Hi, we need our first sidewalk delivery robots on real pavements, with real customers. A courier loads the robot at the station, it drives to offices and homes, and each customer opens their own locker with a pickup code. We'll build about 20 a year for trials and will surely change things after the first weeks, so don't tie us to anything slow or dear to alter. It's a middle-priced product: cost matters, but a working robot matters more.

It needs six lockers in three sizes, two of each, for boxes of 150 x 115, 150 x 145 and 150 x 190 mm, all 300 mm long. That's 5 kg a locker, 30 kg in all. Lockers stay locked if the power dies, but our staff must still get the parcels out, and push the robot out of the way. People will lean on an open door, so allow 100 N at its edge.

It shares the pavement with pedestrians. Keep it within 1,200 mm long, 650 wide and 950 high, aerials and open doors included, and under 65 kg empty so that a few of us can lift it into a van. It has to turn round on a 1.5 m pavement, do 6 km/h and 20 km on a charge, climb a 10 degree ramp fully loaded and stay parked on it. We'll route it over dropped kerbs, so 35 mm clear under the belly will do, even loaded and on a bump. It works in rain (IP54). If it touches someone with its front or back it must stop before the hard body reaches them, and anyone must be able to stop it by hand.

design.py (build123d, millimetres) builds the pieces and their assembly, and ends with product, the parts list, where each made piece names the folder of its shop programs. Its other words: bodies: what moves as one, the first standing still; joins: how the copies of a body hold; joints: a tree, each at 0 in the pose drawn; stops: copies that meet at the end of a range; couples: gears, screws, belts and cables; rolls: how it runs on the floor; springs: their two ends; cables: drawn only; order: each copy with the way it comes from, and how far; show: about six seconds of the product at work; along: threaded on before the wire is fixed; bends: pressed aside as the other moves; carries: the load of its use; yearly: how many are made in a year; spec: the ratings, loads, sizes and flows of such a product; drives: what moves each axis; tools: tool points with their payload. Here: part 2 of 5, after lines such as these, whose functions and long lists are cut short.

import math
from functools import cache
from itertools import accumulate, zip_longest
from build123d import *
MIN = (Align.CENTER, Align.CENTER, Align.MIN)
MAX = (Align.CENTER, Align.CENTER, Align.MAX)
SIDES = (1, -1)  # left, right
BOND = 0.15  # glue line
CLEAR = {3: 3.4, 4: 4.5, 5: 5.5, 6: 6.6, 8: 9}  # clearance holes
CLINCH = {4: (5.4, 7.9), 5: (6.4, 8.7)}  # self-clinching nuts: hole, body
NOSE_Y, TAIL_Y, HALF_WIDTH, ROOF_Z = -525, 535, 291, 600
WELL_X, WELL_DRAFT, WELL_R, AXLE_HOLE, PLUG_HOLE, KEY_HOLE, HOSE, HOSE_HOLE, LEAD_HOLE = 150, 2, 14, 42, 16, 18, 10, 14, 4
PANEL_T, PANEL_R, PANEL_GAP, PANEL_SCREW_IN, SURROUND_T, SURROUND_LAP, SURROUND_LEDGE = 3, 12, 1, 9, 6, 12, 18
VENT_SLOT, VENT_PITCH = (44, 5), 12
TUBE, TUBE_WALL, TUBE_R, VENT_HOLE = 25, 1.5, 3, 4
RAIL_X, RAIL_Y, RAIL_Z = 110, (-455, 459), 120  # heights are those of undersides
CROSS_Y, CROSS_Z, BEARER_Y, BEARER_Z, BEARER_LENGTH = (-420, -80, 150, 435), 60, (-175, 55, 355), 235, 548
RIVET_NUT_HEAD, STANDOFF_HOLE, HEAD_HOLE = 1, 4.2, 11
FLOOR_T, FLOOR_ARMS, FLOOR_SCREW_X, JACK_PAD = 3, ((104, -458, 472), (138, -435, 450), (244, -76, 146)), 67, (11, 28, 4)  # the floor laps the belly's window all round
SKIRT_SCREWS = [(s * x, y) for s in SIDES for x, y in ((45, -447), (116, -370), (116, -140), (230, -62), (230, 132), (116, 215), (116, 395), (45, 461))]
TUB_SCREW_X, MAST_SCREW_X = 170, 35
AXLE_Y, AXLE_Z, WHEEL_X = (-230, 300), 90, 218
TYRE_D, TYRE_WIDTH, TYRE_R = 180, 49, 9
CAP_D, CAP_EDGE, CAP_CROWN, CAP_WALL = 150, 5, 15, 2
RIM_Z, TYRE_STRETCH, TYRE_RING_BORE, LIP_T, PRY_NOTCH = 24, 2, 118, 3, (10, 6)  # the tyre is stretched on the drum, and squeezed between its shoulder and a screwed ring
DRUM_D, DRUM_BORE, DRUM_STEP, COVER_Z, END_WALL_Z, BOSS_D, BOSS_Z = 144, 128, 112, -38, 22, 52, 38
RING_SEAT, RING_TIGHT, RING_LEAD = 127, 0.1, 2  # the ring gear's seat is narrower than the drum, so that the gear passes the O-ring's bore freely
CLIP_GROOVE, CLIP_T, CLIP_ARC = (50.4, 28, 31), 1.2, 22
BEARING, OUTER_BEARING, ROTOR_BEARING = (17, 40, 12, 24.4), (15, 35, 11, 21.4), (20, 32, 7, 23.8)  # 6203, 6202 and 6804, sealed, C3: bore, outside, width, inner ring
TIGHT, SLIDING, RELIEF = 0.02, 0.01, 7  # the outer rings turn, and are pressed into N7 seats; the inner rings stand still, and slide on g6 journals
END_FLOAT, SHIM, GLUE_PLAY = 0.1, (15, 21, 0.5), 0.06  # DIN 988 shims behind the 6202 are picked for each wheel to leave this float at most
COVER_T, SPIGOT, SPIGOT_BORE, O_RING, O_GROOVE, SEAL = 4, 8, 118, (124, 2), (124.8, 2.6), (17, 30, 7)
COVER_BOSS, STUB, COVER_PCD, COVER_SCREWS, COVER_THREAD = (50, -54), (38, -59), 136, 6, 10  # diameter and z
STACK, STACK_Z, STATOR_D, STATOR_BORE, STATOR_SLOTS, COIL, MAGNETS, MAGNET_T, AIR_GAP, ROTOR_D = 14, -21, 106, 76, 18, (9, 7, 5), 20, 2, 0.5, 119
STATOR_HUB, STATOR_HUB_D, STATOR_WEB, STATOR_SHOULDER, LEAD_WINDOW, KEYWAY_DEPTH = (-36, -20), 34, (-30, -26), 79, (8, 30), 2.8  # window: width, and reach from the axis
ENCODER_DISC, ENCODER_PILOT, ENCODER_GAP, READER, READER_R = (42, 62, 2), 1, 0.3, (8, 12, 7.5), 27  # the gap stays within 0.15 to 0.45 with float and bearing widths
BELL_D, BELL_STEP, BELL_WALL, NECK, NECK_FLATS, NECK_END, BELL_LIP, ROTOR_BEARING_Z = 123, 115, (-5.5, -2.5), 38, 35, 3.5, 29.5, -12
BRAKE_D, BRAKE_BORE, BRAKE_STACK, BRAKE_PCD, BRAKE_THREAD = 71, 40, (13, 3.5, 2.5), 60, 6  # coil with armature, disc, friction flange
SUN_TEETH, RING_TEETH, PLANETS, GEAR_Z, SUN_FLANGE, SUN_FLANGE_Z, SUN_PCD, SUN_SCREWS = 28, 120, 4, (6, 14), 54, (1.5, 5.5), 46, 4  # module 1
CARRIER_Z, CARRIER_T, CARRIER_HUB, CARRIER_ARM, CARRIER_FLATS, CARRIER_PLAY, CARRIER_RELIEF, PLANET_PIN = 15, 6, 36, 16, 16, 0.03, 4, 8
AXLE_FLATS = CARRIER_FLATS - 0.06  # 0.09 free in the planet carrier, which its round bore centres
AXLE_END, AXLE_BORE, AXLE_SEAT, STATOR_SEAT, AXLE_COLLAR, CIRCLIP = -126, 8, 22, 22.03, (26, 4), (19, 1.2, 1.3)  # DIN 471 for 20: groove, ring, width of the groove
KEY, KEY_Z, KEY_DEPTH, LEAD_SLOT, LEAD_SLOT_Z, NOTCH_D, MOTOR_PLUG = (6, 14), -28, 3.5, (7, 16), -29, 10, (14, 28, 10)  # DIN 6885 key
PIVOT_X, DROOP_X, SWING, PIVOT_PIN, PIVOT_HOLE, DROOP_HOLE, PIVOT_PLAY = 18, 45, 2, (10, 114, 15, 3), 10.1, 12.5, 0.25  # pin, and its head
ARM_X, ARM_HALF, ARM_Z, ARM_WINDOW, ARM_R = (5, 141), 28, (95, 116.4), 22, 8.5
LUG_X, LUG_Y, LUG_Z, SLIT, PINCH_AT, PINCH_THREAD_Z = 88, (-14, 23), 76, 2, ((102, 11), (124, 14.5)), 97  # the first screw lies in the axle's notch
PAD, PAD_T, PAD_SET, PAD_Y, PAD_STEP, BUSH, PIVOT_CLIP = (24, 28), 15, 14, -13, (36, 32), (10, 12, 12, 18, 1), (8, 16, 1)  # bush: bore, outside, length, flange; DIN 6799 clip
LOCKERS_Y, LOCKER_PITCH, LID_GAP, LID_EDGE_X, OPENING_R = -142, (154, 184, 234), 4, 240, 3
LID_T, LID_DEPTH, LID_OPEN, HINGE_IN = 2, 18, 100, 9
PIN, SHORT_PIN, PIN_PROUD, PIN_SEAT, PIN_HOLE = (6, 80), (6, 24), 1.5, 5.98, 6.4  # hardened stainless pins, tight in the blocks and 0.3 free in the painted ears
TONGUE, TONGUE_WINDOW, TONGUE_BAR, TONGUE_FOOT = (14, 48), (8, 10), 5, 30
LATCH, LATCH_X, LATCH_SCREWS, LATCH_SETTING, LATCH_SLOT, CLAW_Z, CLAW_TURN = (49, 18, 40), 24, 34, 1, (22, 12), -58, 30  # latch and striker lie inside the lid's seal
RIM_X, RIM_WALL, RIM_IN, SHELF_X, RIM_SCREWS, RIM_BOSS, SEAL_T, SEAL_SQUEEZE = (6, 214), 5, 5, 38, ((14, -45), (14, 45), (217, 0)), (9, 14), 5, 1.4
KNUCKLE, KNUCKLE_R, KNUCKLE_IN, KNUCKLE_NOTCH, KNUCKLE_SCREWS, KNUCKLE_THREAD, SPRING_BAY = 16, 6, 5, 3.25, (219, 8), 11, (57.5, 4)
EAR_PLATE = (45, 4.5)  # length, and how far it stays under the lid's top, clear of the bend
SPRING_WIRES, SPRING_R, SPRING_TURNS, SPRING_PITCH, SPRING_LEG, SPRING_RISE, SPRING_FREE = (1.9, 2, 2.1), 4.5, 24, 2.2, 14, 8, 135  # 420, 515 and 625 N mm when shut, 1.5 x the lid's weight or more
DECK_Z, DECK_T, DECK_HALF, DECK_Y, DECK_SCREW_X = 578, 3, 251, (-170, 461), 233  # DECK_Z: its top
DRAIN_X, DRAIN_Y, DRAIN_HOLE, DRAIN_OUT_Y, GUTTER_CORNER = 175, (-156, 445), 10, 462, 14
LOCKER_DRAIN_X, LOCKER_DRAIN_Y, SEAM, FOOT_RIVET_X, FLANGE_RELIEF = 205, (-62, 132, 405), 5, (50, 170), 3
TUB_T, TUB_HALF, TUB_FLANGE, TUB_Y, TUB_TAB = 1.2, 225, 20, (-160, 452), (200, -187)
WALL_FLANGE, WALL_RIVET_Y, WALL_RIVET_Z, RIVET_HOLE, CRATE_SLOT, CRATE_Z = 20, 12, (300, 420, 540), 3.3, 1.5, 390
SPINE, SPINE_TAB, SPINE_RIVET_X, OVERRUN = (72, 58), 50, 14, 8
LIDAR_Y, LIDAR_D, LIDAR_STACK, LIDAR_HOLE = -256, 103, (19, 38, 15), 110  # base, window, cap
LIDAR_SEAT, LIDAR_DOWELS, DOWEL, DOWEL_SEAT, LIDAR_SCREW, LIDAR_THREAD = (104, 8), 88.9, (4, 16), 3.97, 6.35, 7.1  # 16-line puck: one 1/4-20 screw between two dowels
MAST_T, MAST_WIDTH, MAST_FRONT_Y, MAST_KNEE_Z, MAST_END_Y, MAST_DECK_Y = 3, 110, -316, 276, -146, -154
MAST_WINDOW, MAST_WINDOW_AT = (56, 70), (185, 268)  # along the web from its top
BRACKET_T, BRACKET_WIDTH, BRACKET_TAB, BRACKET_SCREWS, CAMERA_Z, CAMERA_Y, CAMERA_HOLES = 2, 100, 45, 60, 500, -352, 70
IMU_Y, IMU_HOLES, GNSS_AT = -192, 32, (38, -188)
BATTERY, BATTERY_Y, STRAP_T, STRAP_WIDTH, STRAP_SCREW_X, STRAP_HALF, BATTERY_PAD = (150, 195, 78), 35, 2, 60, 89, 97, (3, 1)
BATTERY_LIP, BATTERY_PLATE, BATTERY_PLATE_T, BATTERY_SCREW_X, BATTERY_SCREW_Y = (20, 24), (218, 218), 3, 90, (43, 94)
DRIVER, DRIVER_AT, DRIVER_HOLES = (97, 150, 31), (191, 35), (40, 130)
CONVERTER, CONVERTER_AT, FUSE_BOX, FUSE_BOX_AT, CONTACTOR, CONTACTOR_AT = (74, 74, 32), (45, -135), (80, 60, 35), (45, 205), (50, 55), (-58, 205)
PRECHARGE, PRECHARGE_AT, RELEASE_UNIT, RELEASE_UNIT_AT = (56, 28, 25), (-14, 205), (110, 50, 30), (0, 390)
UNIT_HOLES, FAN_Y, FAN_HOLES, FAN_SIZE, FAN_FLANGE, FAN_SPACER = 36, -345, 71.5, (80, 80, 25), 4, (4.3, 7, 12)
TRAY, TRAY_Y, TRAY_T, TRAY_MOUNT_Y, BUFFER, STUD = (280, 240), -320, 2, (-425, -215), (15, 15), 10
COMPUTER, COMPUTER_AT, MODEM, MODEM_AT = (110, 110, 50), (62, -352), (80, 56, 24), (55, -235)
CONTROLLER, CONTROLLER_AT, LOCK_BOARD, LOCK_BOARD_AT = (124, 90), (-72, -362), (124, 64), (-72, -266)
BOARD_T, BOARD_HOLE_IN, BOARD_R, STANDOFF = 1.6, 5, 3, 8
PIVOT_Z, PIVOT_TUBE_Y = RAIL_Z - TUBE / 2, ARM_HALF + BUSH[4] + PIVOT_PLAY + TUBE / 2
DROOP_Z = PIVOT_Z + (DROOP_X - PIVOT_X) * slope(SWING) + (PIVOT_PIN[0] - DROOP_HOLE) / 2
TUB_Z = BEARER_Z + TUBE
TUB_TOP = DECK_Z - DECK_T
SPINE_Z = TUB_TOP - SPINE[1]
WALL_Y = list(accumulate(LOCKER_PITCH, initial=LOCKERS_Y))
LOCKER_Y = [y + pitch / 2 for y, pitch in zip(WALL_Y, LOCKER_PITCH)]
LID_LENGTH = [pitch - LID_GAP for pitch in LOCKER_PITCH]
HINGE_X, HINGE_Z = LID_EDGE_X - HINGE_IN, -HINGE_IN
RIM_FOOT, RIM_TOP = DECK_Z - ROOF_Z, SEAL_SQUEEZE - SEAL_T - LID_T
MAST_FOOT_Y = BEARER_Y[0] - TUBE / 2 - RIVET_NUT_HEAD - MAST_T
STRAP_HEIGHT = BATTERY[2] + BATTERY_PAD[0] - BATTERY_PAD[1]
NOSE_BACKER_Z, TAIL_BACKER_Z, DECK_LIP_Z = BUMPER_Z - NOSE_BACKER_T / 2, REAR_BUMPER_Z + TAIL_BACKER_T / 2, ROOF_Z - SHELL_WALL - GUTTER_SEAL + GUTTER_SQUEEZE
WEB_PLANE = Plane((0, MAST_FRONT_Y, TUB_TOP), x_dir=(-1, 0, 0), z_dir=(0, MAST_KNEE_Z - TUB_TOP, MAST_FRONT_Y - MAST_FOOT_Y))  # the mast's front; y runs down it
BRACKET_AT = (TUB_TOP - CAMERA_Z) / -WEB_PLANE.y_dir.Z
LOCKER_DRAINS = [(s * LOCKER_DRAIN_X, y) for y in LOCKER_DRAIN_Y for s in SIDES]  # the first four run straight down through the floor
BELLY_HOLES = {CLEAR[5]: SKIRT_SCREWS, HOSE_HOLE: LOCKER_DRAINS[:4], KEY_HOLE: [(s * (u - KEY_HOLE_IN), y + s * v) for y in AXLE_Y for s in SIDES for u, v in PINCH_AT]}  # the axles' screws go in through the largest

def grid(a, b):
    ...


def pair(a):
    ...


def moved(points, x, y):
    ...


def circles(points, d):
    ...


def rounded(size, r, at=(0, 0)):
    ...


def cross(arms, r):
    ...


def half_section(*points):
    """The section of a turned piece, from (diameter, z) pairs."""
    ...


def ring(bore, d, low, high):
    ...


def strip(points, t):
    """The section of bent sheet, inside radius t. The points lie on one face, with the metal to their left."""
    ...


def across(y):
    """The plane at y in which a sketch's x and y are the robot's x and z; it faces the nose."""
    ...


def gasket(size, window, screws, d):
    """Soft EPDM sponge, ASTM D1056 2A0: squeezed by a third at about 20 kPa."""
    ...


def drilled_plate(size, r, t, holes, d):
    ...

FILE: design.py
def make_axle_clamp():
    """A forked swing arm. Two screws pinch its slit lug on the axle; its top meets the rail in a bump, and a pin in its larger hole carries it when the wheel hangs."""
    (inner, outer), (low, top) = ARM_X, ARM_Z
    with BuildPart() as arm:
        with BuildSketch(Plane.XY.offset(low)):
            with Locations((inner, 0)):
                Rectangle(outer - inner, 2 * ARM_HALF, align=(Align.MIN, Align.CENTER))
            RectangleRounded(2 * LUG_X, ARM_WINDOW, ARM_R, mode=Mode.SUBTRACT)  # the motor's plug lies in the fork
        extrude(amount=top - low)
        with Locations((LUG_X, LUG_Y[0], LUG_Z)):
            Box(outer - LUG_X, LUG_Y[1] - LUG_Y[0], low - LUG_Z, align=Align.MIN)
        extrude(Plane.XY.offset(RAIL_Z - PAD_SET) * rounded((PAD_STEP[0], 2 * PAD_STEP[1]), 5, (RAIL_X, -ARM_HALF)), PAD_SET, mode=Mode.SUBTRACT)
        extrude(Plane.XZ * (circles([(PIVOT_X, PIVOT_Z)], BUSH[1]) + circles([(DROOP_X, DROOP_Z)], DROOP_HOLE)), ARM_HALF, both=True, mode=Mode.SUBTRACT)
        for d, start in ((BEARING[0], WHEEL_X + AXLE_END), (MOTOR_PLUG[0] + 1, LUG_X - ARM_R)):  # the axle stops on the step between these
            extrude(Plane.YZ.offset(start) * circles([(0, AXLE_Z)], d), outer - start, mode=Mode.SUBTRACT)
        with Locations(Plane((outer, 0, AXLE_Z), z_dir=(-1, 0, 0))):
            Cone(BEARING[0] / 2 + EDGE, BEARING[0] / 2, EDGE, align=MIN, mode=Mode.SUBTRACT)
        with Locations((LUG_X, 0, AXLE_Z)):
            Box(outer - LUG_X, LUG_Y[1], SLIT, align=(Align.MIN, Align.MIN, Align.CENTER), mode=Mode.SUBTRACT)
        extrude(circles(PINCH_AT, CLEAR[8]), PINCH_THREAD_Z, mode=Mode.SUBTRACT)
        extrude(circles(PINCH_AT, 8), top, mode=Mode.SUBTRACT)  # M8
    return arm.part


def make_pivot_bush():
    bore, d, length, flange, t = BUSH
    with BuildPart() as bush:
        revolve(half_section((bore + 0.03, t), (flange, t), (flange, 0), (d, 0), (d, t - length), (bore + 0.03, t - length)))
    return bush.part


PIVOT_GRIP = 2 * PIVOT_TUBE_Y + TUBE + 0.5


def make_pivot_pin():
    d, length, head, height = PIVOT_PIN
    with BuildPart() as part:
        revolve(half_section((0, height), (head, height), (head, 0), (d, 0), (d, 1 - length), (d - 2, -length), (0, -length)))
        revolve(ring(PIVOT_CLIP[0], d, -PIVOT_GRIP - PIVOT_CLIP[2] - 0.05, -PIVOT_GRIP), mode=Mode.SUBTRACT)
    return part.part


def make_pivot_clip():
    groove, d, t = PIVOT_CLIP
    with BuildPart() as clip:
        with BuildSketch():
            Circle(d / 2)
            Circle(groove / 2, mode=Mode.SUBTRACT)
            Rectangle(0.82 * groove, d, align=(Align.CENTER, Align.MAX), mode=Mode.SUBTRACT)
        extrude(amount=t)
    return clip.part


def make_jack_pad():
    """Round a floor screw, under an end cross member: here the robot is jacked up or lifted."""
    return sleeve(*JACK_PAD)


FLOOR_SCREWS = [(s * FLOOR_SCREW_X, y) for y in CROSS_Y for s in SIDES]
BATTERY_HOLES = [p for y in BATTERY_SCREW_Y for p in grid(2 * BATTERY_SCREW_X, 2 * y)]
STRAP_SCREWS, BATTERY_SCREWS, FAN_SCREWS = moved(pair(2 * STRAP_SCREW_X), 0, BATTERY_Y), moved(BATTERY_HOLES, 0, BATTERY_Y), moved(grid(FAN_HOLES, FAN_HOLES), 0, FAN_Y)
DRIVERS_AT = [(s * DRIVER_AT[0], DRIVER_AT[1]) for s in SIDES]
CONVERTERS_AT = [(s * CONVERTER_AT[0], CONVERTER_AT[1]) for s in SIDES]
UNIT_SCREWS = [p for at in DRIVERS_AT for p in moved(grid(*DRIVER_HOLES), *at)] + [p for at in (*CONVERTERS_AT, FUSE_BOX_AT, CONTACTOR_AT, RELEASE_UNIT_AT) for p in moved(pair(UNIT_HOLES), *at)]
UNIT_SCREWS += [(PRECHARGE_AT[0], PRECHARGE_AT[1] + s * UNIT_HOLES / 2) for s in SIDES]


def battery_window():
    return cross([(x + 1.5, -y - 1.5, y + 1.5) for x, y in ((BATTERY[0] / 2, BATTERY[1] / 2), (BATTERY_LIP[0] / 2, BATTERY[1] / 2 + 2 * STRAP_T), (STRAP_HALF, STRAP_WIDTH / 2))], 2)


def make_floor():
    """It has no vents: the hull is shut, and gives off its 50 W through this plate and the skin, about 5 K over the air."""
    with BuildPart() as floor:
        with BuildSketch():
            add(cross(FLOOR_ARMS, 8))
            with Locations((0, BATTERY_Y)):
                add(battery_window(), mode=Mode.SUBTRACT)  # the battery comes out downward
            for d, points in ((CLEAR[5], FLOOR_SCREWS), (CLINCH[5][0], SKIRT_SCREWS + BATTERY_SCREWS), (CLEAR[4], UNIT_SCREWS + FAN_SCREWS), *((d, BELLY_HOLES[d]) for d in (HOSE_HOLE, KEY_HOLE))):
                add(circles(points, d), mode=Mode.SUBTRACT)
        extrude(amount=FLOOR_T)
    return floor.part


# ---------------------------------------------------------------- motor wheels

def lead_in(part, d, z, size):
    """Chamfers the circular edge of diameter d at z."""
    chamfer([e for e in part.edges().filter_by(GeomType.CIRCLE) if abs(2 * e.radius - d) < 0.01 and abs(e.arc_center.Z - z) < 0.01], size)


def round_about(pcd, count):
    return [(pcd / 2 * math.cos(a), pcd / 2 * math.sin(a)) for a in (2 * math.pi * k / count for k in range(count))]


def flatted(d, flats):
    with BuildSketch() as sketch:
        Circle(d / 2)
        Rectangle(d, flats, mode=Mode.INTERSECT)
    return sketch.sketch


COVER_HOLES, BRAKE_HOLES, SUN_HOLES = round_about(COVER_PCD, COVER_SCREWS), round_about(BRAKE_PCD, 3), round_about(SUN_PCD, SUN_SCREWS)
AXLE_TIP, COLLAR_Z, CIRCLIP_Z = END_WALL_Z + OUTER_BEARING[2], STATOR_HUB[1] + AXLE_COLLAR[1], ROTOR_BEARING_Z + 2 * ROTOR_BEARING[2]
SEAT_FLOOR, SHOULDER_Z, SHIELD_Z, RING_Z = AXLE_TIP + END_FLOAT, COVER_Z - ENCODER_PILOT, GEAR_Z[0] - 2, GEAR_Z[1] + 0.5
SHANK, ROTOR_JOURNAL, JOURNAL = (bearing[0] - SLIDING for bearing in (BEARING, ROTOR_BEARING, OUTER_BEARING))
COVER_SEAT, BELL_SEAT, HUB_SEAT = (bearing[1] - TIGHT for bearing in (BEARING, ROTOR_BEARING, OUTER_BEARING))
SPIGOT_D, SPIGOT_Z, O_RING_Z, PILOT_D = DRUM_BORE - 0.1, COVER_Z + SPIGOT, COVER_Z + SPIGOT / 2 - 0.5, ENCODER_DISC[1] + 0.05
ROTOR_Z, BELL_MOUTH_Z = STACK_Z + STACK / 2 + 0.5, STACK_Z - STACK / 2 - 1
BRAKE_Z = list(accumulate(BRAKE_STACK, initial=STATOR_WEB[1]))
NOTCH_AT = (PINCH_AT[0][1] + (NOTCH_D - 8) / 2 - 0.1, PINCH_AT[0][0] - WHEEL_X)  # x and z; it leaves its screw 0.1
PLANET_R, SHIM_Z, STACK_SEAT, BRAKE_CUP = (SUN_TEETH + RING_TEETH) / 4, END_WALL_Z - SHIM[2], STATOR_BORE - GLUE_PLAY, BRAKE_D + 0.2
PLANETS_AT, READER_Z, READER_POCKET = round_about(2 * PLANET_R, PLANETS), SHOULDER_Z + ENCODER_DISC[2] + ENCODER_GAP + READER[2], (READER[0] + 0.1, READER[0] + READER[1] + 0.2)
CARRIER_CORNER = (math.sqrt(ROTOR_BEARING[0] ** 2 - CARRIER_FLATS**2) / 2 + 0.5, (CARRIER_FLATS + CARRIER_PLAY - CARRIER_RELIEF) / 2)
EDGE = 0.5  # lead-in chamfers and broken edges


def make_axle():
    with BuildPart() as axle:
        revolve(half_section(
            (AXLE_BORE, AXLE_END), (SHANK, AXLE_END), (SHANK, SHOULDER_Z), (STATOR_SEAT, SHOULDER_Z), (STATOR_SEAT, STATOR_HUB[1]), (AXLE_COLLAR[0], STATOR_HUB[1]), (AXLE_COLLAR[0], COLLAR_Z),
            (AXLE_SEAT, COLLAR_Z), (AXLE_SEAT, ROTOR_BEARING_Z), (ROTOR_JOURNAL, ROTOR_BEARING_Z), (ROTOR_JOURNAL, SHIM_Z), (JOURNAL, SHIM_Z), (JOURNAL, AXLE_TIP), (AXLE_BORE, AXLE_TIP),
        ))
        revolve(ring(CIRCLIP[0], AXLE_SEAT, CIRCLIP_Z, CIRCLIP_Z + CIRCLIP[2]), mode=Mode.SUBTRACT)
        for edge in ((SHANK, AXLE_END), (STATOR_SEAT, SHOULDER_Z), (ROTOR_JOURNAL, SHIM_Z), (JOURNAL, AXLE_TIP)):
            lead_in(axle.part, *edge, EDGE)
        with Locations(*[(0, s * (AXLE_FLATS + AXLE_SEAT) / 2, CARRIER_Z) for s in SIDES]):
            Box(AXLE_SEAT, AXLE_SEAT, SHIM_Z - CARRIER_Z, align=MIN, mode=Mode.SUBTRACT)  # these flats hold the planet carrier
        for (width, length), z, floor, side in ((KEY, KEY_Z, KEY_DEPTH - AXLE_SEAT / 2, -1), (LEAD_SLOT, LEAD_SLOT_Z, 0, 1)):
            with BuildSketch(across(floor)), Locations((0, z)):
                SlotOverall(length, width, rotation=90)
            extrude(amount=-side * AXLE_SEAT, mode=Mode.SUBTRACT)
        extrude(Plane.XZ * circles([NOTCH_AT], NOTCH_D), AXLE_SEAT, both=True, mode=Mode.SUBTRACT)  # a pinch screw lies in it: slack or not, the axle can neither turn nor come out
    return axle.part


def make_hub():
    lip, (groove, low, high), relief = RIM_Z + LIP_T, CLIP_GROOVE, OUTER_BEARING[1] - RELIEF
    with BuildPart() as hub:
        revolve(half_section(
            (DRUM_BORE, COVER_Z), (CAP_D, COVER_Z), (CAP_D, -RIM_Z), (DRUM_D, -RIM_Z), (DRUM_D, RIM_Z), (TYRE_RING_BORE - 0.3, RIM_Z), (TYRE_RING_BORE - 0.3, lip), (BOSS_D, lip), (BOSS_D, BOSS_Z), (0, BOSS_Z),
            (0, AXLE_TIP + 1), (relief, AXLE_TIP + 1), (relief, SEAT_FLOOR), (HUB_SEAT, SEAT_FLOOR), (HUB_SEAT, END_WALL_Z), (DRUM_STEP, END_WALL_Z), (DRUM_STEP, RING_Z),
            (RING_SEAT, RING_Z), (RING_SEAT, SHIELD_Z), (DRUM_BORE, SHIELD_Z - RING_LEAD),
        ))
        revolve(ring(groove, BOSS_D, low, high), mode=Mode.SUBTRACT)
        for edge in ((DRUM_BORE, COVER_Z), (DRUM_D, RIM_Z), (HUB_SEAT, END_WALL_Z), (BOSS_D, BOSS_Z)):
            lead_in(hub.part, *edge, EDGE)
        for z, inward in ((COVER_Z, 1), (RIM_Z, -1)):
            extrude(Plane.XY.offset(z) * circles(COVER_HOLES, 4), inward * COVER_THREAD, mode=Mode.SUBTRACT)  # M4
            extrude(Plane.XY.offset(z) * circles(COVER_HOLES, 3.3), inward * (COVER_THREAD + 3), mode=Mode.SUBTRACT)
    return hub.part


def make_hub_cover():
    back, seat, relief = COVER_Z - COVER_T, SHOULDER_Z - BEARING[2], BEARING[1] - RELIEF
    with BuildPart() as cover:
        revolve(half_section(
            (SEAL[1], STUB[1]), STUB, (STUB[0], COVER_BOSS[1]), COVER_BOSS, (COVER_BOSS[0], back), (CAP_D, back), (CAP_D, COVER_Z), (SPIGOT_D, COVER_Z), (SPIGOT_D, SPIGOT_Z), (SPIGOT_BORE, SPIGOT_Z), (SPIGOT_BORE, COVER_Z),
            (PILOT_D, COVER_Z), (PILOT_D, SHOULDER_Z), (COVER_SEAT, SHOULDER_Z), (COVER_SEAT, seat), (relief, seat), (relief, seat - 1), (SEAL[1], seat - 1),  # the pilot centres the encoder's disc on the bearing
        ))
        revolve(ring(O_GROOVE[0], DRUM_BORE, O_RING_Z - O_GROOVE[1] / 2, O_RING_Z + O_GROOVE[1] / 2), mode=Mode.SUBTRACT)
        for edge in ((SPIGOT_D, SPIGOT_Z), (COVER_SEAT, SHOULDER_Z), (SEAL[1], STUB[1]), STUB, COVER_BOSS, (CAP_D, back), (CAP_D, COVER_Z)):
            lead_in(cover.part, *edge, EDGE)
        extrude(Plane.XY.offset(back) * circles(COVER_HOLES, CLEAR[4]), COVER_T, mode=Mode.SUBTRACT)
    return cover.part


def make_rotor_bell():
    """It carries the magnet ring. The flats on its neck turn the brake's disc inside it; outside, the neck centres the sun gear, which is screwed to a boss."""
    boss = SUN_FLANGE_Z[0]
    with BuildPart() as bell:
        revolve(half_section(
            (ROTOR_D, BELL_MOUTH_Z), (BELL_D, BELL_MOUTH_Z), (BELL_D, BELL_WALL[1]), (SUN_FLANGE, BELL_WALL[1]), (SUN_FLANGE, boss), (NECK, boss), (NECK, NECK_END), (BELL_LIP, NECK_END), (BELL_LIP, CIRCLIP_Z),
            (BELL_SEAT, CIRCLIP_Z), (BELL_SEAT, ROTOR_Z), (NECK, ROTOR_Z), (NECK, BELL_WALL[0]), (BELL_STEP, BELL_WALL[0]), (BELL_STEP, ROTOR_Z), (ROTOR_D, ROTOR_Z),
        ))
        for edge in ((ROTOR_D, BELL_MOUTH_Z), (BELL_SEAT, ROTOR_Z), (NECK, NECK_END)):
            lead_in(bell.part, *edge, EDGE)
        with Locations(*[(0, s * (NECK_FLATS + 10) / 2, ROTOR_Z) for s in SIDES]):
            Box(NECK, 10, BELL_WALL[0] - ROTOR_Z, align=MIN, mode=Mode.SUBTRACT)
        extrude(Plane.XY.offset(boss) * circles(SUN_HOLES, 3), BELL_WALL[0] - boss, mode=Mode.SUBTRACT)  # M3
    return bell.part


def make_tyre_ring():
    """With the cap and this ring off, the tyre is changed on the robot. Its notches take a blade behind the cap's rim."""
    with BuildPart() as part:
        with BuildSketch():
            Circle(CAP_D / 2)
            with Locations(*[(0, s * CAP_D / 2) for s in SIDES]):
                RectangleRounded(*PRY_NOTCH, 1, mode=Mode.SUBTRACT)
            add([circles([(0, 0)], TYRE_RING_BORE), circles(COVER_HOLES, CLEAR[4])], mode=Mode.SUBTRACT)
        extrude(amount=LIP_T)
    return part.part


def make_wheel_cap():
    lip, (groove, low, high), hook = RIM_Z + LIP_T, CLIP_GROOVE, (BOSS_D - CLIP_GROOVE[0]) / 2
    with BuildPart() as cap:
        for wall, mode in ((0, Mode.ADD), (CAP_WALL, Mode.SUBTRACT)):
            with BuildSketch(Plane.XZ) as dome:
                with BuildLine():
                    crown, edge = (0, lip + CAP_CROWN - wall), (CAP_D / 2 - wall, lip + CAP_EDGE - wall)
                    Polyline(crown, (0, lip), (edge[0], lip), edge)
                    TangentArc(crown, edge, tangent=(1, 0))
                make_face()
                fillet(dome.vertices().sort_by_distance(edge)[0], CAP_WALL + 1 - wall)
            revolve(mode=mode)
        clip = half_section((BOSS_D + 0.2, low), (BOSS_D + 0.2 + 2 * CLIP_T, low), (BOSS_D + 0.2 + 2 * CLIP_T, BOSS_Z + 2), (BOSS_D + 0.2, BOSS_Z + 2), (BOSS_D + 0.2, high), (groove + 0.2, high - hook), (groove + 0.2, high - hook - 0.4))  # its back slopes at 45, so that the cap pulls off
        for turn in (0, 120, 240):
            revolve(Rot(0, 0, turn) * clip, revolution_arc=CLIP_ARC)
    return cap.part


def make_tyre():
    with BuildPart() as tyre:
        revolve(ring(DRUM_D - TYRE_STRETCH, TYRE_D, -TYRE_WIDTH / 2, TYRE_WIDTH / 2))
        fillet([e for e in tyre.edges().filter_by(GeomType.CIRCLE) if e.radius > CAP_D / 2], TYRE_R)
        for z in (-8, 8):
            revolve(ring(TYRE_D - 4, TYRE_D, z - 1.5, z + 1.5), mode=Mode.SUBTRACT)  # tread
    return tyre.part


COIL_R = STATOR_D / 2 - 2 - COIL[0] / 2


def make_stator():
    with BuildPart() as stator:
        with BuildSketch(Plane.XY.offset(STACK_Z)):
            Circle(STATOR_D / 2)
            Circle(STATOR_BORE / 2, mode=Mode.SUBTRACT)
            with PolarLocations(COIL_R, STATOR_SLOTS):
                Rectangle(*COIL[:2], mode=Mode.SUBTRACT)
            with PolarLocations(STATOR_D / 2, STATOR_SLOTS):
                Rectangle(6, 2, mode=Mode.SUBTRACT)
        extrude(amount=STACK / 2, both=True)
    return stator.part


def make_stator_carrier():
    """A cup that is keyed on the axle, and pressed on with retaining compound. The stator is bonded round it (0.05 MPa at peak torque), the brake stands in it, and the encoder's head sits on its back.
    The leads of all three meet in the window through its web, which runs on through the hub to the axle's slot."""
    (low, high), (back, front), (width, reach), shoulder, top = STATOR_HUB, STATOR_WEB, LEAD_WINDOW, STACK_Z - STACK / 2, STACK_Z + STACK / 2
    with BuildPart() as carrier:
        revolve(half_section(
            (AXLE_SEAT, low), (STATOR_HUB_D, low), (STATOR_HUB_D, back), (STATOR_SHOULDER, back), (STATOR_SHOULDER, shoulder), (STACK_SEAT, shoulder), (STACK_SEAT, top),
            (BRAKE_CUP, top), (BRAKE_CUP, front), (STATOR_HUB_D, front), (STATOR_HUB_D, high), (AXLE_SEAT, high),
        ))
        for edge in ((STACK_SEAT, top), (BRAKE_CUP, top), (AXLE_SEAT, high)):
            lead_in(carrier.part, *edge, EDGE)
        extrude(Plane.XY.offset(back) * circles(BRAKE_HOLES, CLEAR[3]), front - back, mode=Mode.SUBTRACT)
        with Locations((0, -AXLE_SEAT / 2, low)):
            Box(KEY[0], 2 * KEYWAY_DEPTH, high - low, align=MIN, mode=Mode.SUBTRACT)  # DIN 6885
        with BuildSketch(Plane.XY.offset(low)), Locations((0, reach / 2)):
            SlotOverall(reach, width, rotation=90)
        extrude(amount=front - low, mode=Mode.SUBTRACT)
        with BuildSketch(Plane.XY.offset(back)), Locations((-READER_R, 0)):
            SlotOverall(*READER_POCKET[::-1], rotation=90)
        extrude(amount=READER_Z - back, mode=Mode.SUBTRACT)
    return carrier.part


def make_windings():
    with BuildPart() as coils:
        with Locations((0, 0, STACK_Z)), PolarLocations(COIL_R, STATOR_SLOTS):
            Box(*COIL[:2], STACK)
        for s in SIDES:
            with BuildSketch(Plane.XZ), Locations((COIL_R, STACK_Z + s * (STACK + COIL[2]) / 2)):
                RectangleRounded(COIL[0] + 3, COIL[2], 1.4)
            revolve()
    return coils.part


def make_rotor():
    with BuildPart() as rotor:
        with BuildSketch(Plane.XY.offset(ROTOR_Z)):
            Circle((ROTOR_D - GLUE_PLAY) / 2)
            Circle(STATOR_D / 2 + AIR_GAP, mode=Mode.SUBTRACT)
            with PolarLocations(STATOR_D / 2 + AIR_GAP, MAGNETS):
                Rectangle(2 * MAGNET_T, 2, mode=Mode.SUBTRACT)  # gaps between the magnets; the steel ring behind them carries their flux
        extrude(amount=-STACK - 1)
    return rotor.part


def make_sun_gear():
    """A flanged sun with a round pilot bore, as sold. The teeth of the bought set are not drawn"""
    bore, pilot, (back, front), top = ROTOR_BEARING[0] + 1, NECK + 0.03, SUN_FLANGE_Z, GEAR_Z[1] - 0.2
    head = HEADS["ISO10642"][3][0]
    with BuildPart() as sun:
        revolve(half_section((bore, NECK_END + 0.5), (pilot, NECK_END + 0.5), (pilot, back), (SUN_FLANGE, back), (SUN_FLANGE, front), (SUN_TEETH - 0.2, front), (SUN_TEETH - 0.2, top), (bore, top)))
        with Locations(*from_above(SUN_HOLES, front)):
            CounterSinkHole(CLEAR[3] / 2, head / 2, front - back, counter_sink_angle=90)
    return sun.part


def make_planet_carrier():
    """A cross that stands still on the axle's flats (230 MPa at peak torque); the planets' pins are pressed into its arms."""
    with BuildPart() as carrier:
        with BuildSketch() as outline:
            Circle(CARRIER_HUB / 2)
            for turn in (0, 90):
                SlotCenterToCenter(2 * PLANET_R, CARRIER_ARM, rotation=turn)
            fillet(outline.vertices().sort_by_distance((0, 0))[:2 * PLANETS], 4)
            add(flatted(ROTOR_BEARING[0] + CARRIER_PLAY, CARRIER_FLATS + CARRIER_PLAY), mode=Mode.SUBTRACT)
            with Locations(*[(0, s * CARRIER_CORNER[1]) for s in SIDES]):
                SlotCenterToCenter(2 * CARRIER_CORNER[0], CARRIER_RELIEF, mode=Mode.SUBTRACT)  # the cutter runs out past the flats' ends
            add(circles(PLANETS_AT, PLANET_PIN - TIGHT), mode=Mode.SUBTRACT)
        extrude(amount=CARRIER_T)
    return carrier.part


def make_planet():
    """Of nylon. It is drawn as one with the sealed bearing and the shouldered pin that it turns on"""
    d, (low, high), end = (RING_TEETH - SUN_TEETH) / 2 - 0.2, GEAR_Z, CARRIER_Z + CARRIER_T
    with BuildPart() as planet:
        revolve(half_section((0, low), (d, low), (d, high), (PLANET_PIN + 4, high), (PLANET_PIN + 4, CARRIER_Z), (PLANET_PIN, CARRIER_Z), (PLANET_PIN, end), (0, end)))
        lead_in(planet.part, PLANET_PIN, end, EDGE)
    return planet.part


def make_ring_gear():
    """It is pressed into the hub, and the straight knurl round it bites 0.15 into the seat. Its shield keeps the grease from the motor and the brake."""
    d = RING_SEAT + RING_TIGHT  # the knurl's mean diameter
    with BuildPart() as gear:
        revolve(half_section((SUN_FLANGE + 1, SHIELD_Z), (d, SHIELD_Z), (d, RING_Z), (RING_TEETH + 0.2, RING_Z), (RING_TEETH + 0.2, SHIELD_Z + 0.8), (SUN_FLANGE + 1, SHIELD_Z + 0.8)))
        lead_in(gear.part, d, RING_Z, EDGE)
    return gear.part


def sleeve(bore, d, length):
    with BuildPart() as part:
        revolve(ring(bore, d, 0, length))
    return part.part


def bearing_rings(bearing):
    bore, d, width, race = bearing
    with BuildPart() as outer:
        revolve(ring(race + 0.2, d, 0, width))
        for z in (0, width):
            lead_in(outer.part, d, z, width / 20)
    return sleeve(bore, race, width), outer.part


def make_circlip():
    groove, t, _ = CIRCLIP
    with BuildPart() as clip:
        with BuildSketch():
            with Locations((0, 0.5)):
                Circle(groove / 2 + 2.1)
            with Locations((0, -groove / 2)):
                Rectangle(11.6, 8)  # lugs
            Circle(groove / 2 + 4, mode=Mode.INTERSECT)
            Circle(groove / 2, mode=Mode.SUBTRACT)
            Rectangle(3.6, groove, align=(Align.CENTER, Align.MAX), mode=Mode.SUBTRACT)
        extrude(amount=t)
    return clip.part


def make_shaft_seal():
    with BuildPart() as seal:
        revolve(ring(SEAL[0], SEAL[1], 0, SEAL[2]))
        revolve(ring(SEAL[0] + 4, SEAL[1] - 3, 2, SEAL[2]), mode=Mode.SUBTRACT)
    return seal.part


def make_o_ring():
    with BuildPart() as part:
        Torus(sum(O_RING) / 2, O_RING[1] / 2)
    return part.part


def make_key():
    with BuildPart() as key:
        with BuildSketch():
            SlotOverall(KEY[1], KEY[0])
        extrude(amount=KEY[0])
        chamfer(key.faces().filter_by(Axis.Z).edges(), 0.3)
    return key.part


def make_encoder_disc():
    return sleeve(*ENCODER_DISC)


def make_encoder_reader():
    with BuildPart() as reader:
        Box(*READER, align=MAX)
    return reader.part


def make_brake_body():
    """Screwed to the stator's carrier, inside the sealed hub. It brakes the rotor, so the gears multiply its torque."""
    back, armature, flange, front = BRAKE_Z
    with BuildPart() as body:
        revolve(ring(BRAKE_BORE, BRAKE_D, back, armature))
        revolve(ring(BRAKE_BORE, BRAKE_D, flange, front))
        with Locations((0, 0, armature)), PolarLocations(BRAKE_D / 2 - 3.5, 3):
            Cylinder(3, flange - armature, align=MIN)
        extrude(Plane.XY.offset(back) * circles(BRAKE_HOLES, 3), BRAKE_THREAD, mode=Mode.SUBTRACT)  # M3
    return body.part


def make_brake_disc():
    with BuildPart() as disc:
        with BuildSketch(Plane.XY.offset(BRAKE_Z[1])):
            Circle(BRAKE_D / 2 - 7)
            add(flatted(NECK + 0.1, NECK_FLATS + 0.1), mode=Mode.SUBTRACT)
        extrude(amount=BRAKE_STACK[1])
    return disc.part


def make_motor_plug():
    """It seals the axle's bore, and is slimmer than the axle: it comes out through arm and boot, and is parted in the wheel well."""
    d, length, spigot = MOTOR_PLUG
    with BuildPart() as plug:  # both halves as one
        revolve(half_section((0, spigot), (AXLE_BORE, spigot), (AXLE_BORE, 0), (d, 0), (d, 4 - length), (d - 5, -length), (0, -length)))
    return plug.part


# ---------------------------------------------------------------- lockers

TUB_SCREWS = [(s * TUB_SCREW_X, y) for y in BEARER_Y for s in SIDES]
DECK_SCREWS = [(s * DECK_SCREW_X, y) for y in LOCKER_Y for s in SIDES]
MAST_DECK_SCREWS = moved(pair(2 * MAST_SCREW_X + 14), 0, MAST_DECK_Y)
DRAINS = [(s * DRAIN_X, y) for y in DRAIN_Y for s in SIDES]

WALL_RIVETS = [(y + WALL_RIVET_Y, z) for y in WALL_Y for z in WALL_RIVET_Z]
SPINE_RIVETS = [(s * SPINE_RIVET_X, y + WALL_RIVET_Y) for y in WALL_Y for s in SIDES]
FOOT_RIVETS = [(s * x, y + WALL_RIVET_Y) for y in WALL_Y for x in FOOT_RIVET_X for s in SIDES]
LOCKERS = [Location((0, y, ROOF_Z), (0, 0, 90 - 90 * s)) for y in LOCKER_Y for s in SIDES]  # the right row is the left one turned round
LOCKER_LENGTH = [length for length in LID_LENGTH for s in SIDES]


def knuckle_y(length):
    return [s * (length / 2 - KNUCKLE_IN - KNUCKLE / 2) for s in SIDES]


def knuckle_screws(y):
    return [(KNUCKLE_SCREWS[0], y + s * KNUCKLE_SCREWS[1] / 2) for s in SIDES]


def make_locker_tub():
    brim = TUB_HALF + TUB_FLANGE
    with BuildPart() as tub:
        extrude(across(TUB_Y[1]) * strip([(-brim, TUB_TOP - TUB_T), (-TUB_HALF, TUB_TOP - TUB_T), (-TUB_HALF, TUB_Z), (TUB_HALF, TUB_Z), (TUB_HALF, TUB_TOP - TUB_T), (brim, TUB_TOP - TUB_T)], TUB_T), TUB_Y[1] - TUB_Y[0])
        extrude(Plane.XY.offset(TUB_Z) * rounded((2 * TUB_TAB[0], 2 * (TUB_Y[0] - TUB_TAB[1])), 8, (0, TUB_Y[0])), TUB_T)  # tab over the front bearer
        extrude(circles(TUB_SCREWS, CLEAR[5]) + circles(FOOT_RIVETS, RIVET_HOLE) + circles(LOCKER_DRAINS, DRAIN_HOLE), TUB_Z + TUB_T, mode=Mode.SUBTRACT)
        extrude(circles(DECK_SCREWS, CLEAR[4]), TUB_TOP, mode=Mode.SUBTRACT)
        extrude(Plane.YZ * circles(WALL_RIVETS, RIVET_HOLE), TUB_HALF, both=True, mode=Mode.SUBTRACT)
    return tub.part


def make_cross_wall():
    """Flanged at both sides and at its foot, where it is riveted to the tub on wet sealant."""
    half, low, t, relief = TUB_HALF - TUB_T, TUB_Z + TUB_T, TUB_T, FLANGE_RELIEF
    with BuildPart() as wall:
        with BuildSketch(Plane.XZ), Locations((0, low + relief)):
            Rectangle(2 * (half - 2 * t), TUB_TOP - low - relief, align=(Align.CENTER, Align.MIN))
        extrude(amount=t / 2, both=True)
        extrude(Plane.XY.offset(low + relief) * strip([(-half, WALL_FLANGE), (-half, -t / 2), (half, -t / 2), (half, WALL_FLANGE)], t), TUB_TOP - low - 2 * relief)
        for start in (relief, relief - half):
            extrude(Plane.YZ.offset(start) * strip([(-t / 2, low + 2 * relief), (-t / 2, low), (WALL_FLANGE, low)], t), half - 2 * relief)
        with Locations((0, 0, low)):
            Box(CRATE_SLOT, 2 * t, CRATE_Z - low, align=MIN, mode=Mode.SUBTRACT)
        with Locations((0, 0, SPINE_Z - 4)):
            Box(SPINE[0] + 0.6, 2 * t, SPINE[1] + 4, align=MIN, mode=Mode.SUBTRACT)
        extrude(Plane.YZ * strip([(WALL_FLANGE, SPINE_Z), (-t / 2, SPINE_Z), (-t / 2, SPINE_Z - 8)], t), SPINE_TAB / 2, both=True)
        extrude(circles([(s * x, WALL_RIVET_Y) for x in (SPINE_RIVET_X, *FOOT_RIVET_X) for s in SIDES], RIVET_HOLE), TUB_TOP, mode=Mode.SUBTRACT)
        extrude(Plane.YZ * circles([(WALL_RIVET_Y, z) for z in WALL_RIVET_Z], RIVET_HOLE), TUB_HALF, both=True, mode=Mode.SUBTRACT)
    return wall.part


def make_divider():
    top = SPINE_Z - 3
    with BuildPart() as divider:
        with BuildSketch(Plane.YZ):
            with Locations((WALL_Y[0] - OVERRUN, TUB_Z + TUB_T)):
                Rectangle(WALL_Y[-1] - WALL_Y[0] + 2 * OVERRUN, top - TUB_Z - TUB_T, align=Align.MIN)
            with Locations(*[(y, CRATE_Z) for y in WALL_Y]):
                Rectangle(CRATE_SLOT, top, align=(Align.CENTER, Align.MIN), mode=Mode.SUBTRACT)
        extrude(amount=TUB_T / 2, both=True)
    return divider.part


def make_locker_seams():
    """Fillets of sealant along the divider's foot and round the face of each cross wall, pressed through the notches and slots: each locker holds what is spilt in it."""
    half, low, top, t = TUB_HALF - TUB_T, TUB_Z + TUB_T, SPINE_Z - 2 * FLANGE_RELIEF, TUB_T
    with BuildPart() as collar:
        with Locations((0, t / 2, low)):
            Box(2 * half, SEAM + t, top - low, align=(Align.CENTER, Align.MAX, Align.MIN))
        for s in SIDES:
            for y, margin in ((-t / 2 - SEAM - 1, -1), (-t / 2, SEAM), (t, SEAM)):
                with BuildSketch(across(y)), Locations((s * (half + t / 2) / 2, low + margin)):
                    Rectangle(half - t / 2 - 2 * margin, top, align=(Align.CENTER, Align.MIN))
            loft(ruled=True, mode=Mode.SUBTRACT)
        with Locations((0, 0, low)):
            Box(SEAM, SEAM, top - low, align=MIN)
    with BuildPart() as seams:
        with BuildSketch(across(WALL_Y[-1])):
            Polygon((-SEAM - t / 2, low), (SEAM + t / 2, low), (0, low + SEAM + t / 2), align=None)
        extrude(amount=WALL_Y[-1] - WALL_Y[0])
        with Locations(*[(0, y) for y in WALL_Y]):
            add(collar.part)
            add(make_cross_wall(), mode=Mode.SUBTRACT)
        add([make_locker_tub(), make_divider()], mode=Mode.SUBTRACT)
    return seams.part


def make_spine():
    half = SPINE[0] / 2
    with BuildPart() as spine:
        extrude(across(TUB_Y[1]) * strip([(-half, TUB_TOP), (-half, SPINE_Z), (half, SPINE_Z), (half, TUB_TOP)], TUB_T), TUB_Y[1] - WALL_Y[0] + 2)
        extrude(circles(SPINE_RIVETS, RIVET_HOLE), TUB_TOP, mode=Mode.SUBTRACT)
    return spine.part


def rim_outline(length, inset=0):
    return rounded((RIM_X[1] - RIM_X[0] - 2 * inset, length - 2 * (RIM_IN + inset)), 2 * RIM_WALL - inset, (sum(RIM_X) / 2, 0))


def locker_mouth(length):
    """The rim also takes in a shelf of the deck, under which the latch hangs."""
    outer = RIM_X[1] - RIM_WALL
    return rounded((outer - SHELF_X, length - 2 * (RIM_IN + RIM_WALL)), RIM_WALL, ((outer + SHELF_X) / 2, 0))


LATCH_HOLES = [(LATCH_X, s * LATCH_SCREWS / 2) for s in SIDES]


def make_deck():
    """A shallow pan: the gutter round the six rims, drained at its four corners."""
    (front, back), lip, bend = DECK_Y, DECK_LIP_Z, 2 * DECK_T
    with BuildPart() as deck:
        extrude(across(back - bend - 2) * strip([(-DECK_HALF, lip), (-DECK_HALF, TUB_TOP), (DECK_HALF, TUB_TOP), (DECK_HALF, lip)], DECK_T), back - front - 2 * bend - 4)
        extrude(Plane.YZ * strip([(front, lip), (front, TUB_TOP), (back, TUB_TOP), (back, lip)], DECK_T), DECK_HALF - bend - 2, both=True)
        for at, length in zip(LOCKERS, LOCKER_LENGTH):
            with BuildSketch(Plane(at)):
                add(locker_mouth(length))
                add(rounded(LATCH_SLOT, 2, (LATCH_X - 1, 0)))
                with Locations(*LATCH_HOLES):
                    SlotOverall(CLEAR[4] + 2 * LATCH_SETTING, CLEAR[4], rotation=90)  # the latch is set to its striker in these
                add(circles(RIM_SCREWS, 3.8))
                add(circles([at for y in knuckle_y(length) for at in knuckle_screws(y)], CLEAR[4]))
            extrude(amount=TUB_TOP - ROOF_Z, mode=Mode.SUBTRACT)
        extrude(circles(DECK_SCREWS + MAST_DECK_SCREWS, CLINCH[4][0]) + circles(DRAINS, DRAIN_HOLE), DECK_Z, mode=Mode.SUBTRACT)
    return deck.part


def make_gutter_corner():
    """Shuts the notch that folding leaves in a corner of the deck. It is as high as the lip, and carries the gutter's seal round."""
    with BuildPart() as corner:
        Box(GUTTER_CORNER, GUTTER_CORNER, DECK_LIP_Z - DECK_Z - BOND, align=(Align.MAX, Align.MAX, Align.MIN))
        fillet(corner.edges().group_by(Axis.Z)[0].sort_by_distance((0, 0, 0))[:2], DECK_T)
    return corner.part


def lid(length):
    """A folded pan; its end flanges are the hinge's ears, and its inner flange drips into the gutter."""
    half, inner, bend = length / 2, LID_GAP / 2, 2 * LID_T
    with BuildPart() as part:
        extrude(Plane.YZ.offset(inner + bend + 1) * strip([(half, -LID_DEPTH), (half, 0), (-half, 0), (-half, -LID_DEPTH)], LID_T), LID_EDGE_X - inner - bend - 1)
        fillet(part.edges().filter_by(Axis.Y).group_by(Axis.Z)[0].group_by(Axis.X)[-1], HINGE_IN)
        extrude(Plane.XZ * strip([(HINGE_X, 0), (inner, 0), (inner, -LID_DEPTH)], LID_T), half - bend - 1, both=True)
        extrude(Plane.XZ * circles([(HINGE_X, HINGE_Z)], PIN_HOLE), half, both=True, mode=Mode.SUBTRACT)
    return part.part


def make_ear_plate():
    """Welded inside each ear of a lid, it doubles the sheet that bears on the hinge pin."""
    length, top = EAR_PLATE
    with BuildPart() as plate:
        with BuildSketch(Plane.XZ) as outline:
            with Locations((LID_EDGE_X, -LID_DEPTH)):
                Rectangle(length, LID_DEPTH - top, align=(Align.MAX, Align.MIN))
            fillet(outline.vertices().sort_by_distance((LID_EDGE_X, -LID_DEPTH))[0], HINGE_IN)
            with Locations((HINGE_X, HINGE_Z)):
                Circle(PIN_HOLE / 2, mode=Mode.SUBTRACT)
        extrude(amount=LID_T / 2, both=True)
    return plate.part


def make_striker():
    """Welded under the lid, inside the seal, where neither rain nor a blade gets at it."""
    with BuildPart() as striker:
        extrude(Plane.YZ.offset(LATCH_X) * strip([(TONGUE_FOOT, -LID_T), (-LID_T / 2, -LID_T), (-LID_T / 2, -TONGUE[1])], LID_T), TONGUE[0] / 2, both=True)
        extrude(Plane.XZ * rounded(TONGUE_WINDOW, 1, (LATCH_X, TONGUE_BAR - TONGUE[1] + TONGUE_WINDOW[1] / 2)), LID_T, both=True, mode=Mode.SUBTRACT)
    return striker.part


def opened(out, up):
    """x and z, with the lid open, of its point that lies so far out from the hinge and so far above it."""
    turn = math.radians(LID_OPEN)
    return Vector(HINGE_X + out * math.cos(turn) + up * math.sin(turn), HINGE_Z - out * math.sin(turn) + up * math.cos(turn))


def hinge_outline():
    out = HINGE_IN - KNUCKLE_NOTCH
    up, pin_at = math.sqrt((KNUCKLE_R + KNUCKLE_NOTCH) ** 2 - out**2), opened(0, 0)
    toe, heel, neck = opened(HINGE_IN, HINGE_IN + 1.5), opened(HINGE_IN, up), pin_at + (opened(out, up) - pin_at).normalized() * KNUCKLE_R
    with BuildSketch() as outline:
        with BuildLine():
            Polyline((HINGE_X, HINGE_Z + KNUCKLE_R), (RIM_X[1], HINGE_Z + KNUCKLE_R), (RIM_X[1], RIM_FOOT), (toe.X, RIM_FOOT), toe, heel)
            TangentArc(heel, neck, tangent=heel - toe)
            TangentArc((HINGE_X, HINGE_Z + KNUCKLE_R), neck, tangent=(1, 0))
        make_face()
    return outline.sketch


def make_hinge_block():
    """Screwed to the deck. It holds a hinge pin in a through hole, and its toe stops the open lid's edge."""
    with BuildPart() as block:
        extrude(Plane.XZ * (hinge_outline() - circles([(HINGE_X, HINGE_Z)], PIN_SEAT)), KNUCKLE / 2, both=True)
        extrude(Plane.XY.offset(RIM_FOOT) * circles(knuckle_screws(0), 4), KNUCKLE_THREAD, mode=Mode.SUBTRACT)  # M4
        extrude(Plane.XY.offset(RIM_FOOT) * circles(knuckle_screws(0), 3.3), KNUCKLE_THREAD + 3, mode=Mode.SUBTRACT)
    return block.part


def rim(length, wire):
    """The raised edge of an opening. A ledge carries the spring's leg, and a cheek keeps the spring on its pin."""
    start, root, (bay, cheek) = length / 2 - KNUCKLE_IN - KNUCKLE - 0.5, RIM_X[1] - RIM_WALL, SPRING_BAY
    with BuildPart() as part:
        extrude(Plane.XY.offset(RIM_FOOT) * (rim_outline(length) - rim_outline(length, RIM_WALL)), RIM_TOP - RIM_FOOT)
        for y, width, x, top in ((start, bay, HINGE_X - KNUCKLE_R - 1, HINGE_Z - SPRING_R - wire / 2), (start - bay, cheek, HINGE_X - PIN[0] / 2 - 0.5, RIM_TOP)):
            with Locations((root, y, RIM_FOOT)):
                Box(x - root, width, top - RIM_FOOT, align=(Align.MIN, Align.MAX, Align.MIN))
        extrude(Plane.XY.offset(RIM_FOOT) * circles(RIM_SCREWS, RIM_BOSS[0]), RIM_BOSS[1])
        extrude(Plane.XY.offset(RIM_FOOT) * circles(RIM_SCREWS, 2.8), RIM_BOSS[1] - 2, mode=Mode.SUBTRACT)
    return part.part


def lid_seal(length):
    """Soft EPDM sponge, ASTM D1056 2A0, 14 kPa at most: the largest lid latches under 35 N."""
    with BuildPart() as seal:
        with BuildSketch():
            add(rim_outline(length))
            add(rim_outline(length, RIM_WALL), mode=Mode.SUBTRACT)
        extrude(amount=SEAL_T)
    return seal.part


def make_small_lid():
    return lid(LID_LENGTH[0])


def make_medium_lid():
    return lid(LID_LENGTH[1])


def make_large_lid():
    return lid(LID_LENGTH[2])


def make_small_rim():
    return rim(LID_LENGTH[0], SPRING_WIRES[0])


def make_medium_rim():
    return rim(LID_LENGTH[1], SPRING_WIRES[1])


def make_large_rim():
    return rim(LID_LENGTH[2], SPRING_WIRES[2])


def make_small_seal():
    return lid_seal(LID_LENGTH[0])


def make_medium_seal():
    return lid_seal(LID_LENGTH[1])


def make_large_seal():
    return lid_seal(LID_LENGTH[2])


SPRING_WRAP = 360 * SPRING_TURNS + 180 - SPRING_RISE
SPRING_LENGTH = SPRING_PITCH * SPRING_WRAP / 360
SPRING_TOP = Vector(SPRING_R * math.sin(math.radians(SPRING_RISE)), SPRING_R * math.cos(math.radians(SPRING_RISE)), SPRING_LENGTH)
SPRING_WAY = Vector(-SPRING_TOP.Y, SPRING_TOP.X).normalized()


def spring_arm(wire):
    return (HINGE_IN - LID_T - wire / 2 - SPRING_TOP.Y) / SPRING_WAY.Y


def lid_spring(wire):
    """A torsion spring about z."""
    with BuildPart() as spring:
        revolve(ring(2 * SPRING_R - wire - 0.02, 2 * SPRING_R + wire + 0.02, -wire / 2 - 0.01, SPRING_LENGTH + wire / 2 + 0.01))  # its coils as one ring
        for start, way, length in (((0, -SPRING_R, 0), (-1, 0, 0), SPRING_LEG), (SPRING_TOP, SPRING_WAY, spring_arm(wire))):
            with Locations(Plane(start, z_dir=way)):
                Cylinder(wire / 2, length, align=MIN)
    return spring.part


def make_small_spring():
    return lid_spring(SPRING_WIRES[0])


def make_medium_spring():
    return lid_spring(SPRING_WIRES[1])


def make_large_spring():
    return lid_spring(SPRING_WIRES[2])


LATCH_TOP, CORD_Z = TUB_TOP - ROOF_Z - CLAW_Z, TUB_TOP - LATCH[2] - 4


def make_latch_case():
    """A slam latch: a spring holds its claw in, and the motor or the lever under it draws the claw back. Its origin is the claw's pivot."""
    with BuildPart() as case:
        with Locations((0, 0, LATCH_TOP)):
            Box(*LATCH, align=MAX)
        with Locations((-4, 0, -6)):
            Box(30, 5, LATCH_TOP - 3, align=MIN, mode=Mode.SUBTRACT)
        with Locations((0, 0, 8)):
            Box(LATCH_SLOT[1], LATCH[1], LATCH_TOP, align=MIN, mode=Mode.SUBTRACT)
        Cylinder(2, LATCH[1], rotation=(90, 0, 0))
        extrude(Plane.XY.offset(LATCH_TOP) * circles(pair(LATCH_SCREWS), 4), -TAPPED, mode=Mode.SUBTRACT)
        with BuildSketch(Plane.YZ.offset(LATCH_SCREWS / 2)), Locations((0, CORD_Z - ROOF_Z - CLAW_Z)):
            Rectangle(6, 8)  # the release lever, as one with the case
            Circle(1.25, mode=Mode.SUBTRACT)
        extrude(amount=1.5)
    return case.part


def make_latch_claw():
    bar = TONGUE_BAR - TONGUE[1] - CLAW_Z
    with BuildPart() as claw:
        with BuildSketch(Plane.XZ):
            Polygon((0, -3), (0, 5), (-4, 8), (-4, bar), (0.8, bar), (3.5, bar + 1.6), (3.5, bar + 2.2), (-3, bar + 9), (-9, bar + 3), (-9, 4), align=None)
            Circle(5)
            Circle(2.05, mode=Mode.SUBTRACT)
        extrude(amount=2, both=True)
    return claw.part


def make_drain_spigot():
    with BuildPart() as spigot:
        revolve(half_section((6, 0.8), (16, 0.8), (16, 0), (DRAIN_HOLE - 0.1, 0), (DRAIN_HOLE - 0.1, -8), (8, -8), (8, -20), (6, -20)))
    return spigot.part


# ---------------------------------------------------------------- mast, trays and boards

MAST_FOOT_SCREWS = moved(pair(2 * MAST_SCREW_X), 0, BEARER_Z + TUBE / 2)
BRACKET_HOLES = moved(pair(BRACKET_SCREWS), 0, BRACKET_AT + BRACKET_TAB - 15)
CAMERA_SCREWS, IMU_SCREWS = moved(pair(CAMERA_HOLES), 0, CAMERA_Y), moved(pair(IMU_HOLES), 0, IMU_Y)


def make_mast():
    """A strut from the front bearer, and a head that reaches back to the deck."""
    with BuildPart() as mast:
        extrude(Plane.YZ * strip([(MAST_END_Y, TUB_TOP), (MAST_FRONT_Y, TUB_TOP), (MAST_FOOT_Y, MAST_KNEE_Z), (MAST_FOOT_Y, BEARER_Z)], MAST_T), MAST_WIDTH / 2, both=True)
        with BuildSketch(Plane.XY.offset(TUB_TOP)):
            for points, d in (([(0, LIDAR_Y)], CLEAR[6]), (moved(pair(LIDAR_DOWELS), 0, LIDAR_Y), 4.2), (MAST_DECK_SCREWS + IMU_SCREWS, CLEAR[4])):
                add(circles(points, d))
        extrude(amount=-MAST_T, mode=Mode.SUBTRACT)
        with BuildSketch(WEB_PLANE):
            add([rounded(MAST_WINDOW, 12, (0, at)) for at in MAST_WINDOW_AT])
            add(circles(BRACKET_HOLES, CLINCH[4][0]))
        extrude(amount=-MAST_T, mode=Mode.SUBTRACT)
        extrude(across(MAST_FOOT_Y) * circles(MAST_FOOT_SCREWS, CLEAR[5]), -MAST_T, mode=Mode.SUBTRACT)
    return mast.part


def make_camera_bracket():
    knee, toe = (WEB_PLANE.from_local_coords((0, v)) for v in (BRACKET_AT, BRACKET_AT + BRACKET_TAB))
    with BuildPart() as bracket:
        extrude(Plane.YZ * strip([(toe.Y, toe.Z), (knee.Y, knee.Z), (CAMERA_Y - 14, CAMERA_Z)], BRACKET_T), BRACKET_WIDTH / 2, both=True)
        extrude(WEB_PLANE * circles(BRACKET_HOLES, CLEAR[4]), BRACKET_T, mode=Mode.SUBTRACT)
        extrude(circles(CAMERA_SCREWS, CLEAR[4]), CAMERA_Z, mode=Mode.SUBTRACT)
    return bracket.part


def make_lidar_seat():
    with BuildPart() as seat:
        with BuildSketch():
            Circle(LIDAR_SEAT[0] / 2)
            Circle(CLEAR[6] / 2, mode=Mode.SUBTRACT)
            add(circles(pair(LIDAR_DOWELS), DOWEL_SEAT), mode=Mode.SUBTRACT)
        extrude(amount=LIDAR_SEAT[1])
    return seat.part


def make_battery_tray():
    """It carries the strapped battery, and shuts the floor's window from below. Pack and gasket bow it by 0.3, of the 2 that the gasket is squeezed."""
    return drilled_plate(BATTERY_PLATE, PANEL_R, BATTERY_PLATE_T, pair(2 * STRAP_SCREW_X) + BATTERY_HOLES, CLEAR[5])


def make_battery_gasket():
    return gasket(BATTERY_PLATE, battery_window(), BATTERY_HOLES, 5)


def make_battery_strap():
    """A hat across the pack, with two tongues that hook over its ends."""
    half, end, top = BATTERY[0] / 2 + 0.5, BATTERY[1] / 2 + 0.5, STRAP_HEIGHT
    with BuildPart() as strap:
        extrude(Plane.XZ * strip([(-STRAP_HALF, 0), (-half, 0), (-half, top), (half, top), (half, 0), (STRAP_HALF, 0)], STRAP_T), STRAP_WIDTH / 2, both=True)
        extrude(Plane.YZ * strip([(-end, top - BATTERY_LIP[1]), (-end, top), (end, top), (end, top - BATTERY_LIP[1])], STRAP_T), BATTERY_LIP[0] / 2, both=True)
        extrude(circles(pair(2 * STRAP_SCREW_X), CLINCH[5][0]), STRAP_T, mode=Mode.SUBTRACT)
    return strap.part


def make_battery_pad():
    with BuildPart() as pad:
        extrude(rounded((BATTERY[0] - 20, STRAP_WIDTH - 10), 4), BATTERY_PAD[0])
    return pad.part


def board_holes(size):
    return grid(size[0] - 2 * BOARD_HOLE_IN, size[1] - 2 * BOARD_HOLE_IN)


TRAY_MOUNTS = [(s * RAIL_X, y) for y in TRAY_MOUNT_Y for s in SIDES]
BOARD_POSTS = moved(board_holes(CONTROLLER), *CONTROLLER_AT) + moved(board_holes(LOCK_BOARD), *LOCK_BOARD_AT)
TRAY_UNIT_SCREWS = moved(grid(80, 80), *COMPUTER_AT) + moved(pair(UNIT_HOLES), *MODEM_AT)


def make_electronics_tray():
    with BuildPart() as tray:
        with BuildSketch():
            add(rounded(TRAY, 10, (0, TRAY_Y)))
            for points, d in ((TRAY_MOUNTS + TRAY_UNIT_SCREWS, CLEAR[4]), (BOARD_POSTS, STANDOFF_HOLE)):
                add(circles(points, d), mode=Mode.SUBTRACT)
            with Locations(CONTROLLER_AT, COMPUTER_AT), GridLocations(VENT_PITCH, 0, 5, 1):
                SlotOverall(*VENT_SLOT, rotation=90, mode=Mode.SUBTRACT)
        extrude(amount=TRAY_T)
    return tray.part


def make_controller_board():
    return drilled_plate(CONTROLLER, BOARD_R, BOARD_T, board_holes(CONTROLLER), 3.2)


def make_lock_board():
    return drilled_plate(LOCK_BOARD, BOARD_R, BOARD_T, board_holes(LOCK_BOARD), 3.2)


# ---------------------------------------------------------------- bought units
# Cases, plugs and contact blocks are plain boxes and cylinders of their size

TAPPED = 8  # depth of the tapped holes in bought cases
DRIVER_PORTS = {"motor A": -60, "bus": -35, "plus": -9, "minus": 9, "brakes": 35, "motor B": 60}
PORT_Z = 19


def case(size, holes, sockets=(), fins=0):
    """A unit's case, with M4 holes in its base, sockets (x, y, z, width, depth, height) and cooling fins."""
    with BuildPart() as unit:
        extrude(rounded(size, 4), size[2])
        if fins:
            with Locations((0, 0, size[2])), GridLocations(size[0] / (fins + 2), 0, fins, 1):
                Box(size[0] / (2 * fins + 4), size[1] / 2, 5, align=MAX, mode=Mode.SUBTRACT)
        for x, y, z, *block in sockets:
            with Locations((x, y, z)):
                Box(*block)
        if holes:
            extrude(circles(holes, 4), TAPPED, mode=Mode.SUBTRACT)
    return unit.part
